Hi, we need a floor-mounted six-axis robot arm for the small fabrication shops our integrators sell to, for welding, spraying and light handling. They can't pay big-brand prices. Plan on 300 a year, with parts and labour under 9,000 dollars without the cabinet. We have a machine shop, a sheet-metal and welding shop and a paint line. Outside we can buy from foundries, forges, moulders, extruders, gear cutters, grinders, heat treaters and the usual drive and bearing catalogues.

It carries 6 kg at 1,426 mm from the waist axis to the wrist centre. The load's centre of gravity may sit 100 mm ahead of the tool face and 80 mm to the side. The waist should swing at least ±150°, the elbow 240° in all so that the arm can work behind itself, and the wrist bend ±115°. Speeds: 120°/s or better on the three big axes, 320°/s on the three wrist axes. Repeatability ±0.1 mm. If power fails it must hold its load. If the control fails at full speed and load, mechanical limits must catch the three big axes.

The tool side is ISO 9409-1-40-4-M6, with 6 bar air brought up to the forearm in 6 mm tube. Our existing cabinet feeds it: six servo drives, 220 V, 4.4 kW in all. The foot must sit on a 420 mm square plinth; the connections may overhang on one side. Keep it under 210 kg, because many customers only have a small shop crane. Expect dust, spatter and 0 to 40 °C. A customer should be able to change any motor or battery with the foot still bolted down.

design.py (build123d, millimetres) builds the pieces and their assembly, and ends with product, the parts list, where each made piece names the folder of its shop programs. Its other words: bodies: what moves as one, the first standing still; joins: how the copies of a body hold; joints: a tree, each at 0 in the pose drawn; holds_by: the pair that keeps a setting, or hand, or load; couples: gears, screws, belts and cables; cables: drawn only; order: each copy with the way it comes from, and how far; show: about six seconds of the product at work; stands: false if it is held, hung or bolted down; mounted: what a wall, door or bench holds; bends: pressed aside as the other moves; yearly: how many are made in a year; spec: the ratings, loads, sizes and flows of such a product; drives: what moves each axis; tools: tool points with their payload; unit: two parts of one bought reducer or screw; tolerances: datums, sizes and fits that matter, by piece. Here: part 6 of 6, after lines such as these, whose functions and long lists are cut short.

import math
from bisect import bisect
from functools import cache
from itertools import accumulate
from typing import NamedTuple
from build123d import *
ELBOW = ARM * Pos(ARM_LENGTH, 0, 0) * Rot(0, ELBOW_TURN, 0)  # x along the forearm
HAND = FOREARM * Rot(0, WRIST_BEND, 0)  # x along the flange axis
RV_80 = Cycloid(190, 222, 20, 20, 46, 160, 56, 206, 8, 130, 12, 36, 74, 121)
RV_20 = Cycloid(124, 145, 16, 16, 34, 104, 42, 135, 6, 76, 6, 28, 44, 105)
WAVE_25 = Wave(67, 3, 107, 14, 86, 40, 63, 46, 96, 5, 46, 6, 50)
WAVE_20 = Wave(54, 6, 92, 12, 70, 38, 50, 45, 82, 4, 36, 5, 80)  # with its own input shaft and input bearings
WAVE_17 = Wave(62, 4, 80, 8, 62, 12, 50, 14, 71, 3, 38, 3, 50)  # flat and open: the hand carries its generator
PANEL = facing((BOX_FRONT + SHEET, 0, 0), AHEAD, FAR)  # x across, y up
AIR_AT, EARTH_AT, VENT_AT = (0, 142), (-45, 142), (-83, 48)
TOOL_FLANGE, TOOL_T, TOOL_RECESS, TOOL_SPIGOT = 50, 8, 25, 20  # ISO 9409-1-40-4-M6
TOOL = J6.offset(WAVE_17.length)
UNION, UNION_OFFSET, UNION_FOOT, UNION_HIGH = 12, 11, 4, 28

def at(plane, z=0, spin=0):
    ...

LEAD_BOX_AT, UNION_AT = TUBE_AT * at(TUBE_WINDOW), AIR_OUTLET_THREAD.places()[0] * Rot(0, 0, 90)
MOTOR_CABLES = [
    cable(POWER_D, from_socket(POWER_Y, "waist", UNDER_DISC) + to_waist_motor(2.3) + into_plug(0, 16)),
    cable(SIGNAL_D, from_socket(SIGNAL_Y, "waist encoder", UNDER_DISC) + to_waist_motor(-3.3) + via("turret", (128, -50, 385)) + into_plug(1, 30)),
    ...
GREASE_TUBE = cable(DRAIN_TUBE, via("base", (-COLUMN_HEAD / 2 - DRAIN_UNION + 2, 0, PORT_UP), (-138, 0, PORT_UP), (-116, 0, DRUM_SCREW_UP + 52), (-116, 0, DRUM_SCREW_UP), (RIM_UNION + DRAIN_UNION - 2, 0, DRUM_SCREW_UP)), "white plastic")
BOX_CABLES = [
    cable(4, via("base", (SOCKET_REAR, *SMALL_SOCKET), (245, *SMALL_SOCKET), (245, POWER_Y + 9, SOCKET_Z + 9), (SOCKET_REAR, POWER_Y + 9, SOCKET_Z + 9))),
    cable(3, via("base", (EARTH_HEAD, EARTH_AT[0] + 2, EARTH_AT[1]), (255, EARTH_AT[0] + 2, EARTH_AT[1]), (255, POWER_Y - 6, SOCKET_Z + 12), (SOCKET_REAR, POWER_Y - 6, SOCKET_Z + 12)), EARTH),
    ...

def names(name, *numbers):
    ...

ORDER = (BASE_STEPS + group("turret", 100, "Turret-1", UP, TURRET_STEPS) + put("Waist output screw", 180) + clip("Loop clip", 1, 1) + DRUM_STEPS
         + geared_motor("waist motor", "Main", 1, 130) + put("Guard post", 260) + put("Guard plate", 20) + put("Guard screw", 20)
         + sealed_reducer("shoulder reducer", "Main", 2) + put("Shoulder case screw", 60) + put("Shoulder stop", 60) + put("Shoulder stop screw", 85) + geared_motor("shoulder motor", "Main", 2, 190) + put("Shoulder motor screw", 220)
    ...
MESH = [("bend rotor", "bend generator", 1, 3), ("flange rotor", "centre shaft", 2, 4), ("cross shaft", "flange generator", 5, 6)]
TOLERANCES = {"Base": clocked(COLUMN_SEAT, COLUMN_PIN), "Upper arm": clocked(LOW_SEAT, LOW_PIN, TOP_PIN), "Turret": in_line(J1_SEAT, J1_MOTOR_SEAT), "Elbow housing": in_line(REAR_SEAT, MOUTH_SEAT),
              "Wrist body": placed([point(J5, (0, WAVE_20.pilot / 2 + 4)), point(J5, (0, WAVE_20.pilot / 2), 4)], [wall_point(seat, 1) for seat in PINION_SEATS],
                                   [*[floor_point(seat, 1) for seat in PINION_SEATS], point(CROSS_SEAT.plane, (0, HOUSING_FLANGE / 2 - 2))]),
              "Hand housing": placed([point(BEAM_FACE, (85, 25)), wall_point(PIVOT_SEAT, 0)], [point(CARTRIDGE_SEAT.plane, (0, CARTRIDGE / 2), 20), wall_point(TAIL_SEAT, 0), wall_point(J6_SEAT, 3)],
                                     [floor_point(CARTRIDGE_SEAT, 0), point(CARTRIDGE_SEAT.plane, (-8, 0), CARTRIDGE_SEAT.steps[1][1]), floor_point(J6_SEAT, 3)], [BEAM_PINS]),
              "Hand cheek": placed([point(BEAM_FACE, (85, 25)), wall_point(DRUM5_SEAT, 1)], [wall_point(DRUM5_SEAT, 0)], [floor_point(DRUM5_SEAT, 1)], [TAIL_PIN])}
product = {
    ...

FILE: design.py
    "couples": [
        {"follows": "waist rotor", "drive": "waist", "ratio": RV_80.ratio, "between": ["Main input gear-1", "Main reducer output-1"], "unit": True},
        {"follows": "shoulder rotor", "drive": "shoulder", "ratio": RV_80.ratio, "between": ["Main input gear-2", "Main reducer output-2"], "unit": True},
        {"follows": "elbow rotor", "drive": "elbow", "ratio": -RV_20.ratio, "between": ["Elbow input gear-1", "Elbow reducer output-1"], "unit": True},
        {"follows": "roll rotor", "drive": "roll", "ratio": -WAVE_25.ratio, "between": ["Roll wave generator-1", "Roll flexspline-1"], "unit": True},
        {"follows": "bend generator", "drive": "bend", "ratio": -WAVE_20.ratio, "between": ["Bend wave generator-1", "Bend flexspline-1"], "unit": True},
        {"follows": "flange generator", "drive": "flange", "ratio": -WAVE_17.ratio, "between": ["Flange wave generator-1", "Flange flexspline-1"], "unit": True},
        # The belt rides on the hand, so bending alone also turns the centre shaft by the same angle, which the controller takes out
        {"follows": "centre shaft", "drive": "cross shaft", "between": ["Belt pulley-1", "Belt pulley-2"], "belt": "Toothed belt-1"},
        {"follows": "idler", "drive": "cross shaft", "between": ["Idler pulley-1", "Belt pulley-2"], "belt": "Toothed belt-1"},
        *[{"follows": follows, "drive": drive, "ratio": -1, "between": names("Mitre gear", *gears)} for follows, drive, *gears in MESH],
    ],
    "drives": [
        {"joint": "waist", "by": ["Main motor-1", "Main rotor-1"], "rated": 580, "peak": 1700, "speed": 140, "brake": True},
        {"joint": "shoulder", "by": ["Main motor-2", "Main rotor-2"], "rated": 580, "peak": 1700, "speed": 140, "brake": True},
        {"joint": "elbow", "by": ["Elbow motor-1", "Elbow rotor-1"], "rated": 165, "peak": 410, "speed": 170, "brake": True},
        {"joint": "roll", "by": ["Roll motor-1", "Roll rotor-1"], "rated": 39, "peak": 98, "speed": 450, "brake": True},
        {"joint": "bend", "by": ["Wrist motor-1", "Wrist rotor-1"], "rated": 19, "peak": 56, "speed": 375, "brake": True},
        {"joint": "flange", "by": ["Wrist motor-2", "Wrist rotor-2"], "rated": 11, "peak": 23, "speed": 550, "brake": True, "with": "bend"},
    ],
    "tools": [{"on": "Tool flange-1", "at": list((HAND * at(TOOL, TOOL_T)).position), "payload_kg": 6}],
    # Supply, all from the controller's cabinet, which holds the breakers and fuses, and whose stop button opens the drives' contactor and drops the brakes:
    #   motor phases, 220 V three-phase from six servo drives, at the power socket: waist and shoulder 6 A (18 A for a second, 0.75 mm2),
    #   elbow 3 A (9 A, 0.75 mm2), roll 2.6 A (7.8 A, 0.5 mm2), bend and flange 1 A (3 A, 0.25 mm2);
    #   earth, from that socket to the panel's stud, on to the base and the upper arm (2.5 mm2), and in each power cable to its motor's frame and so to the link that carries it;
    #   brakes, 24 V 3 A from the drives' brake outputs, at the small socket, linked to the brake pair of each motor's power cable;
    #   encoders, 5 V 1 A and an RS-485 pair each, at the encoder socket; 3.6 V from two cells, through the battery board's diodes and fuse, keeps their turns.
    # Waist, shoulder, elbow and roll each have a power cable and an encoder cable; bend and flange each have one hybrid cable with screened signal pairs,
    #   an M23 hybrid connector in the roll motor's plate, and separate power and encoder plugs at the lead box.
    # Tool air, 6 bar, runs from the panel's inlet to an outlet behind the forearm.
    "cables": [*MOTOR_CABLES, *BOX_CABLES, GREASE_TUBE],
    # Every screw of a drive, stop or turning part takes thread locker. The cables are drawn in as each link goes on, not in steps of their own
    # Their contacts are crimped on the bench, pass the conduit fittings, and then click into the plugs; a release tool frees them again.
    "order": ORDER,
    "show": [
        {"move": {"waist": -50, "shoulder": 30, "elbow": -12, "bend": 19}, "seconds": 1.3},
        {"move": {"shoulder": 10, "elbow": -25, "bend": 52, "flange": 180}, "seconds": 0.9},
        {"move": {"waist": 60, "shoulder": 25, "elbow": -50, "roll": 90, "bend": 0, "flange": -180}, "seconds": 1.6},
        {"move": {"shoulder": 38, "elbow": -35, "roll": -85, "bend": -90}, "seconds": 1.2},
        {"move": {"waist": 0, "shoulder": 0, "elbow": 0, "roll": 0, "bend": 0, "flange": 0}, "seconds": 1.3},
    ],
    "tolerances": TOLERANCES,
    "stands": False,
    "mounted": ["Base-1"],
    "spec": {"grams": 165000,
             "mates": [["Tool flange-1", "PCD 40"]], "volts": 220, "watts": 4400,
             "flows": [{"of": "air", "bar": 6, "in": list(PANEL.from_local_coords((*AIR_AT, 10))), "out": list((ELBOW * UNION_AT * Pos(UNION_OFFSET + UNION_HIGH - UNION, 0, UNION / 2)).position)}]},
}
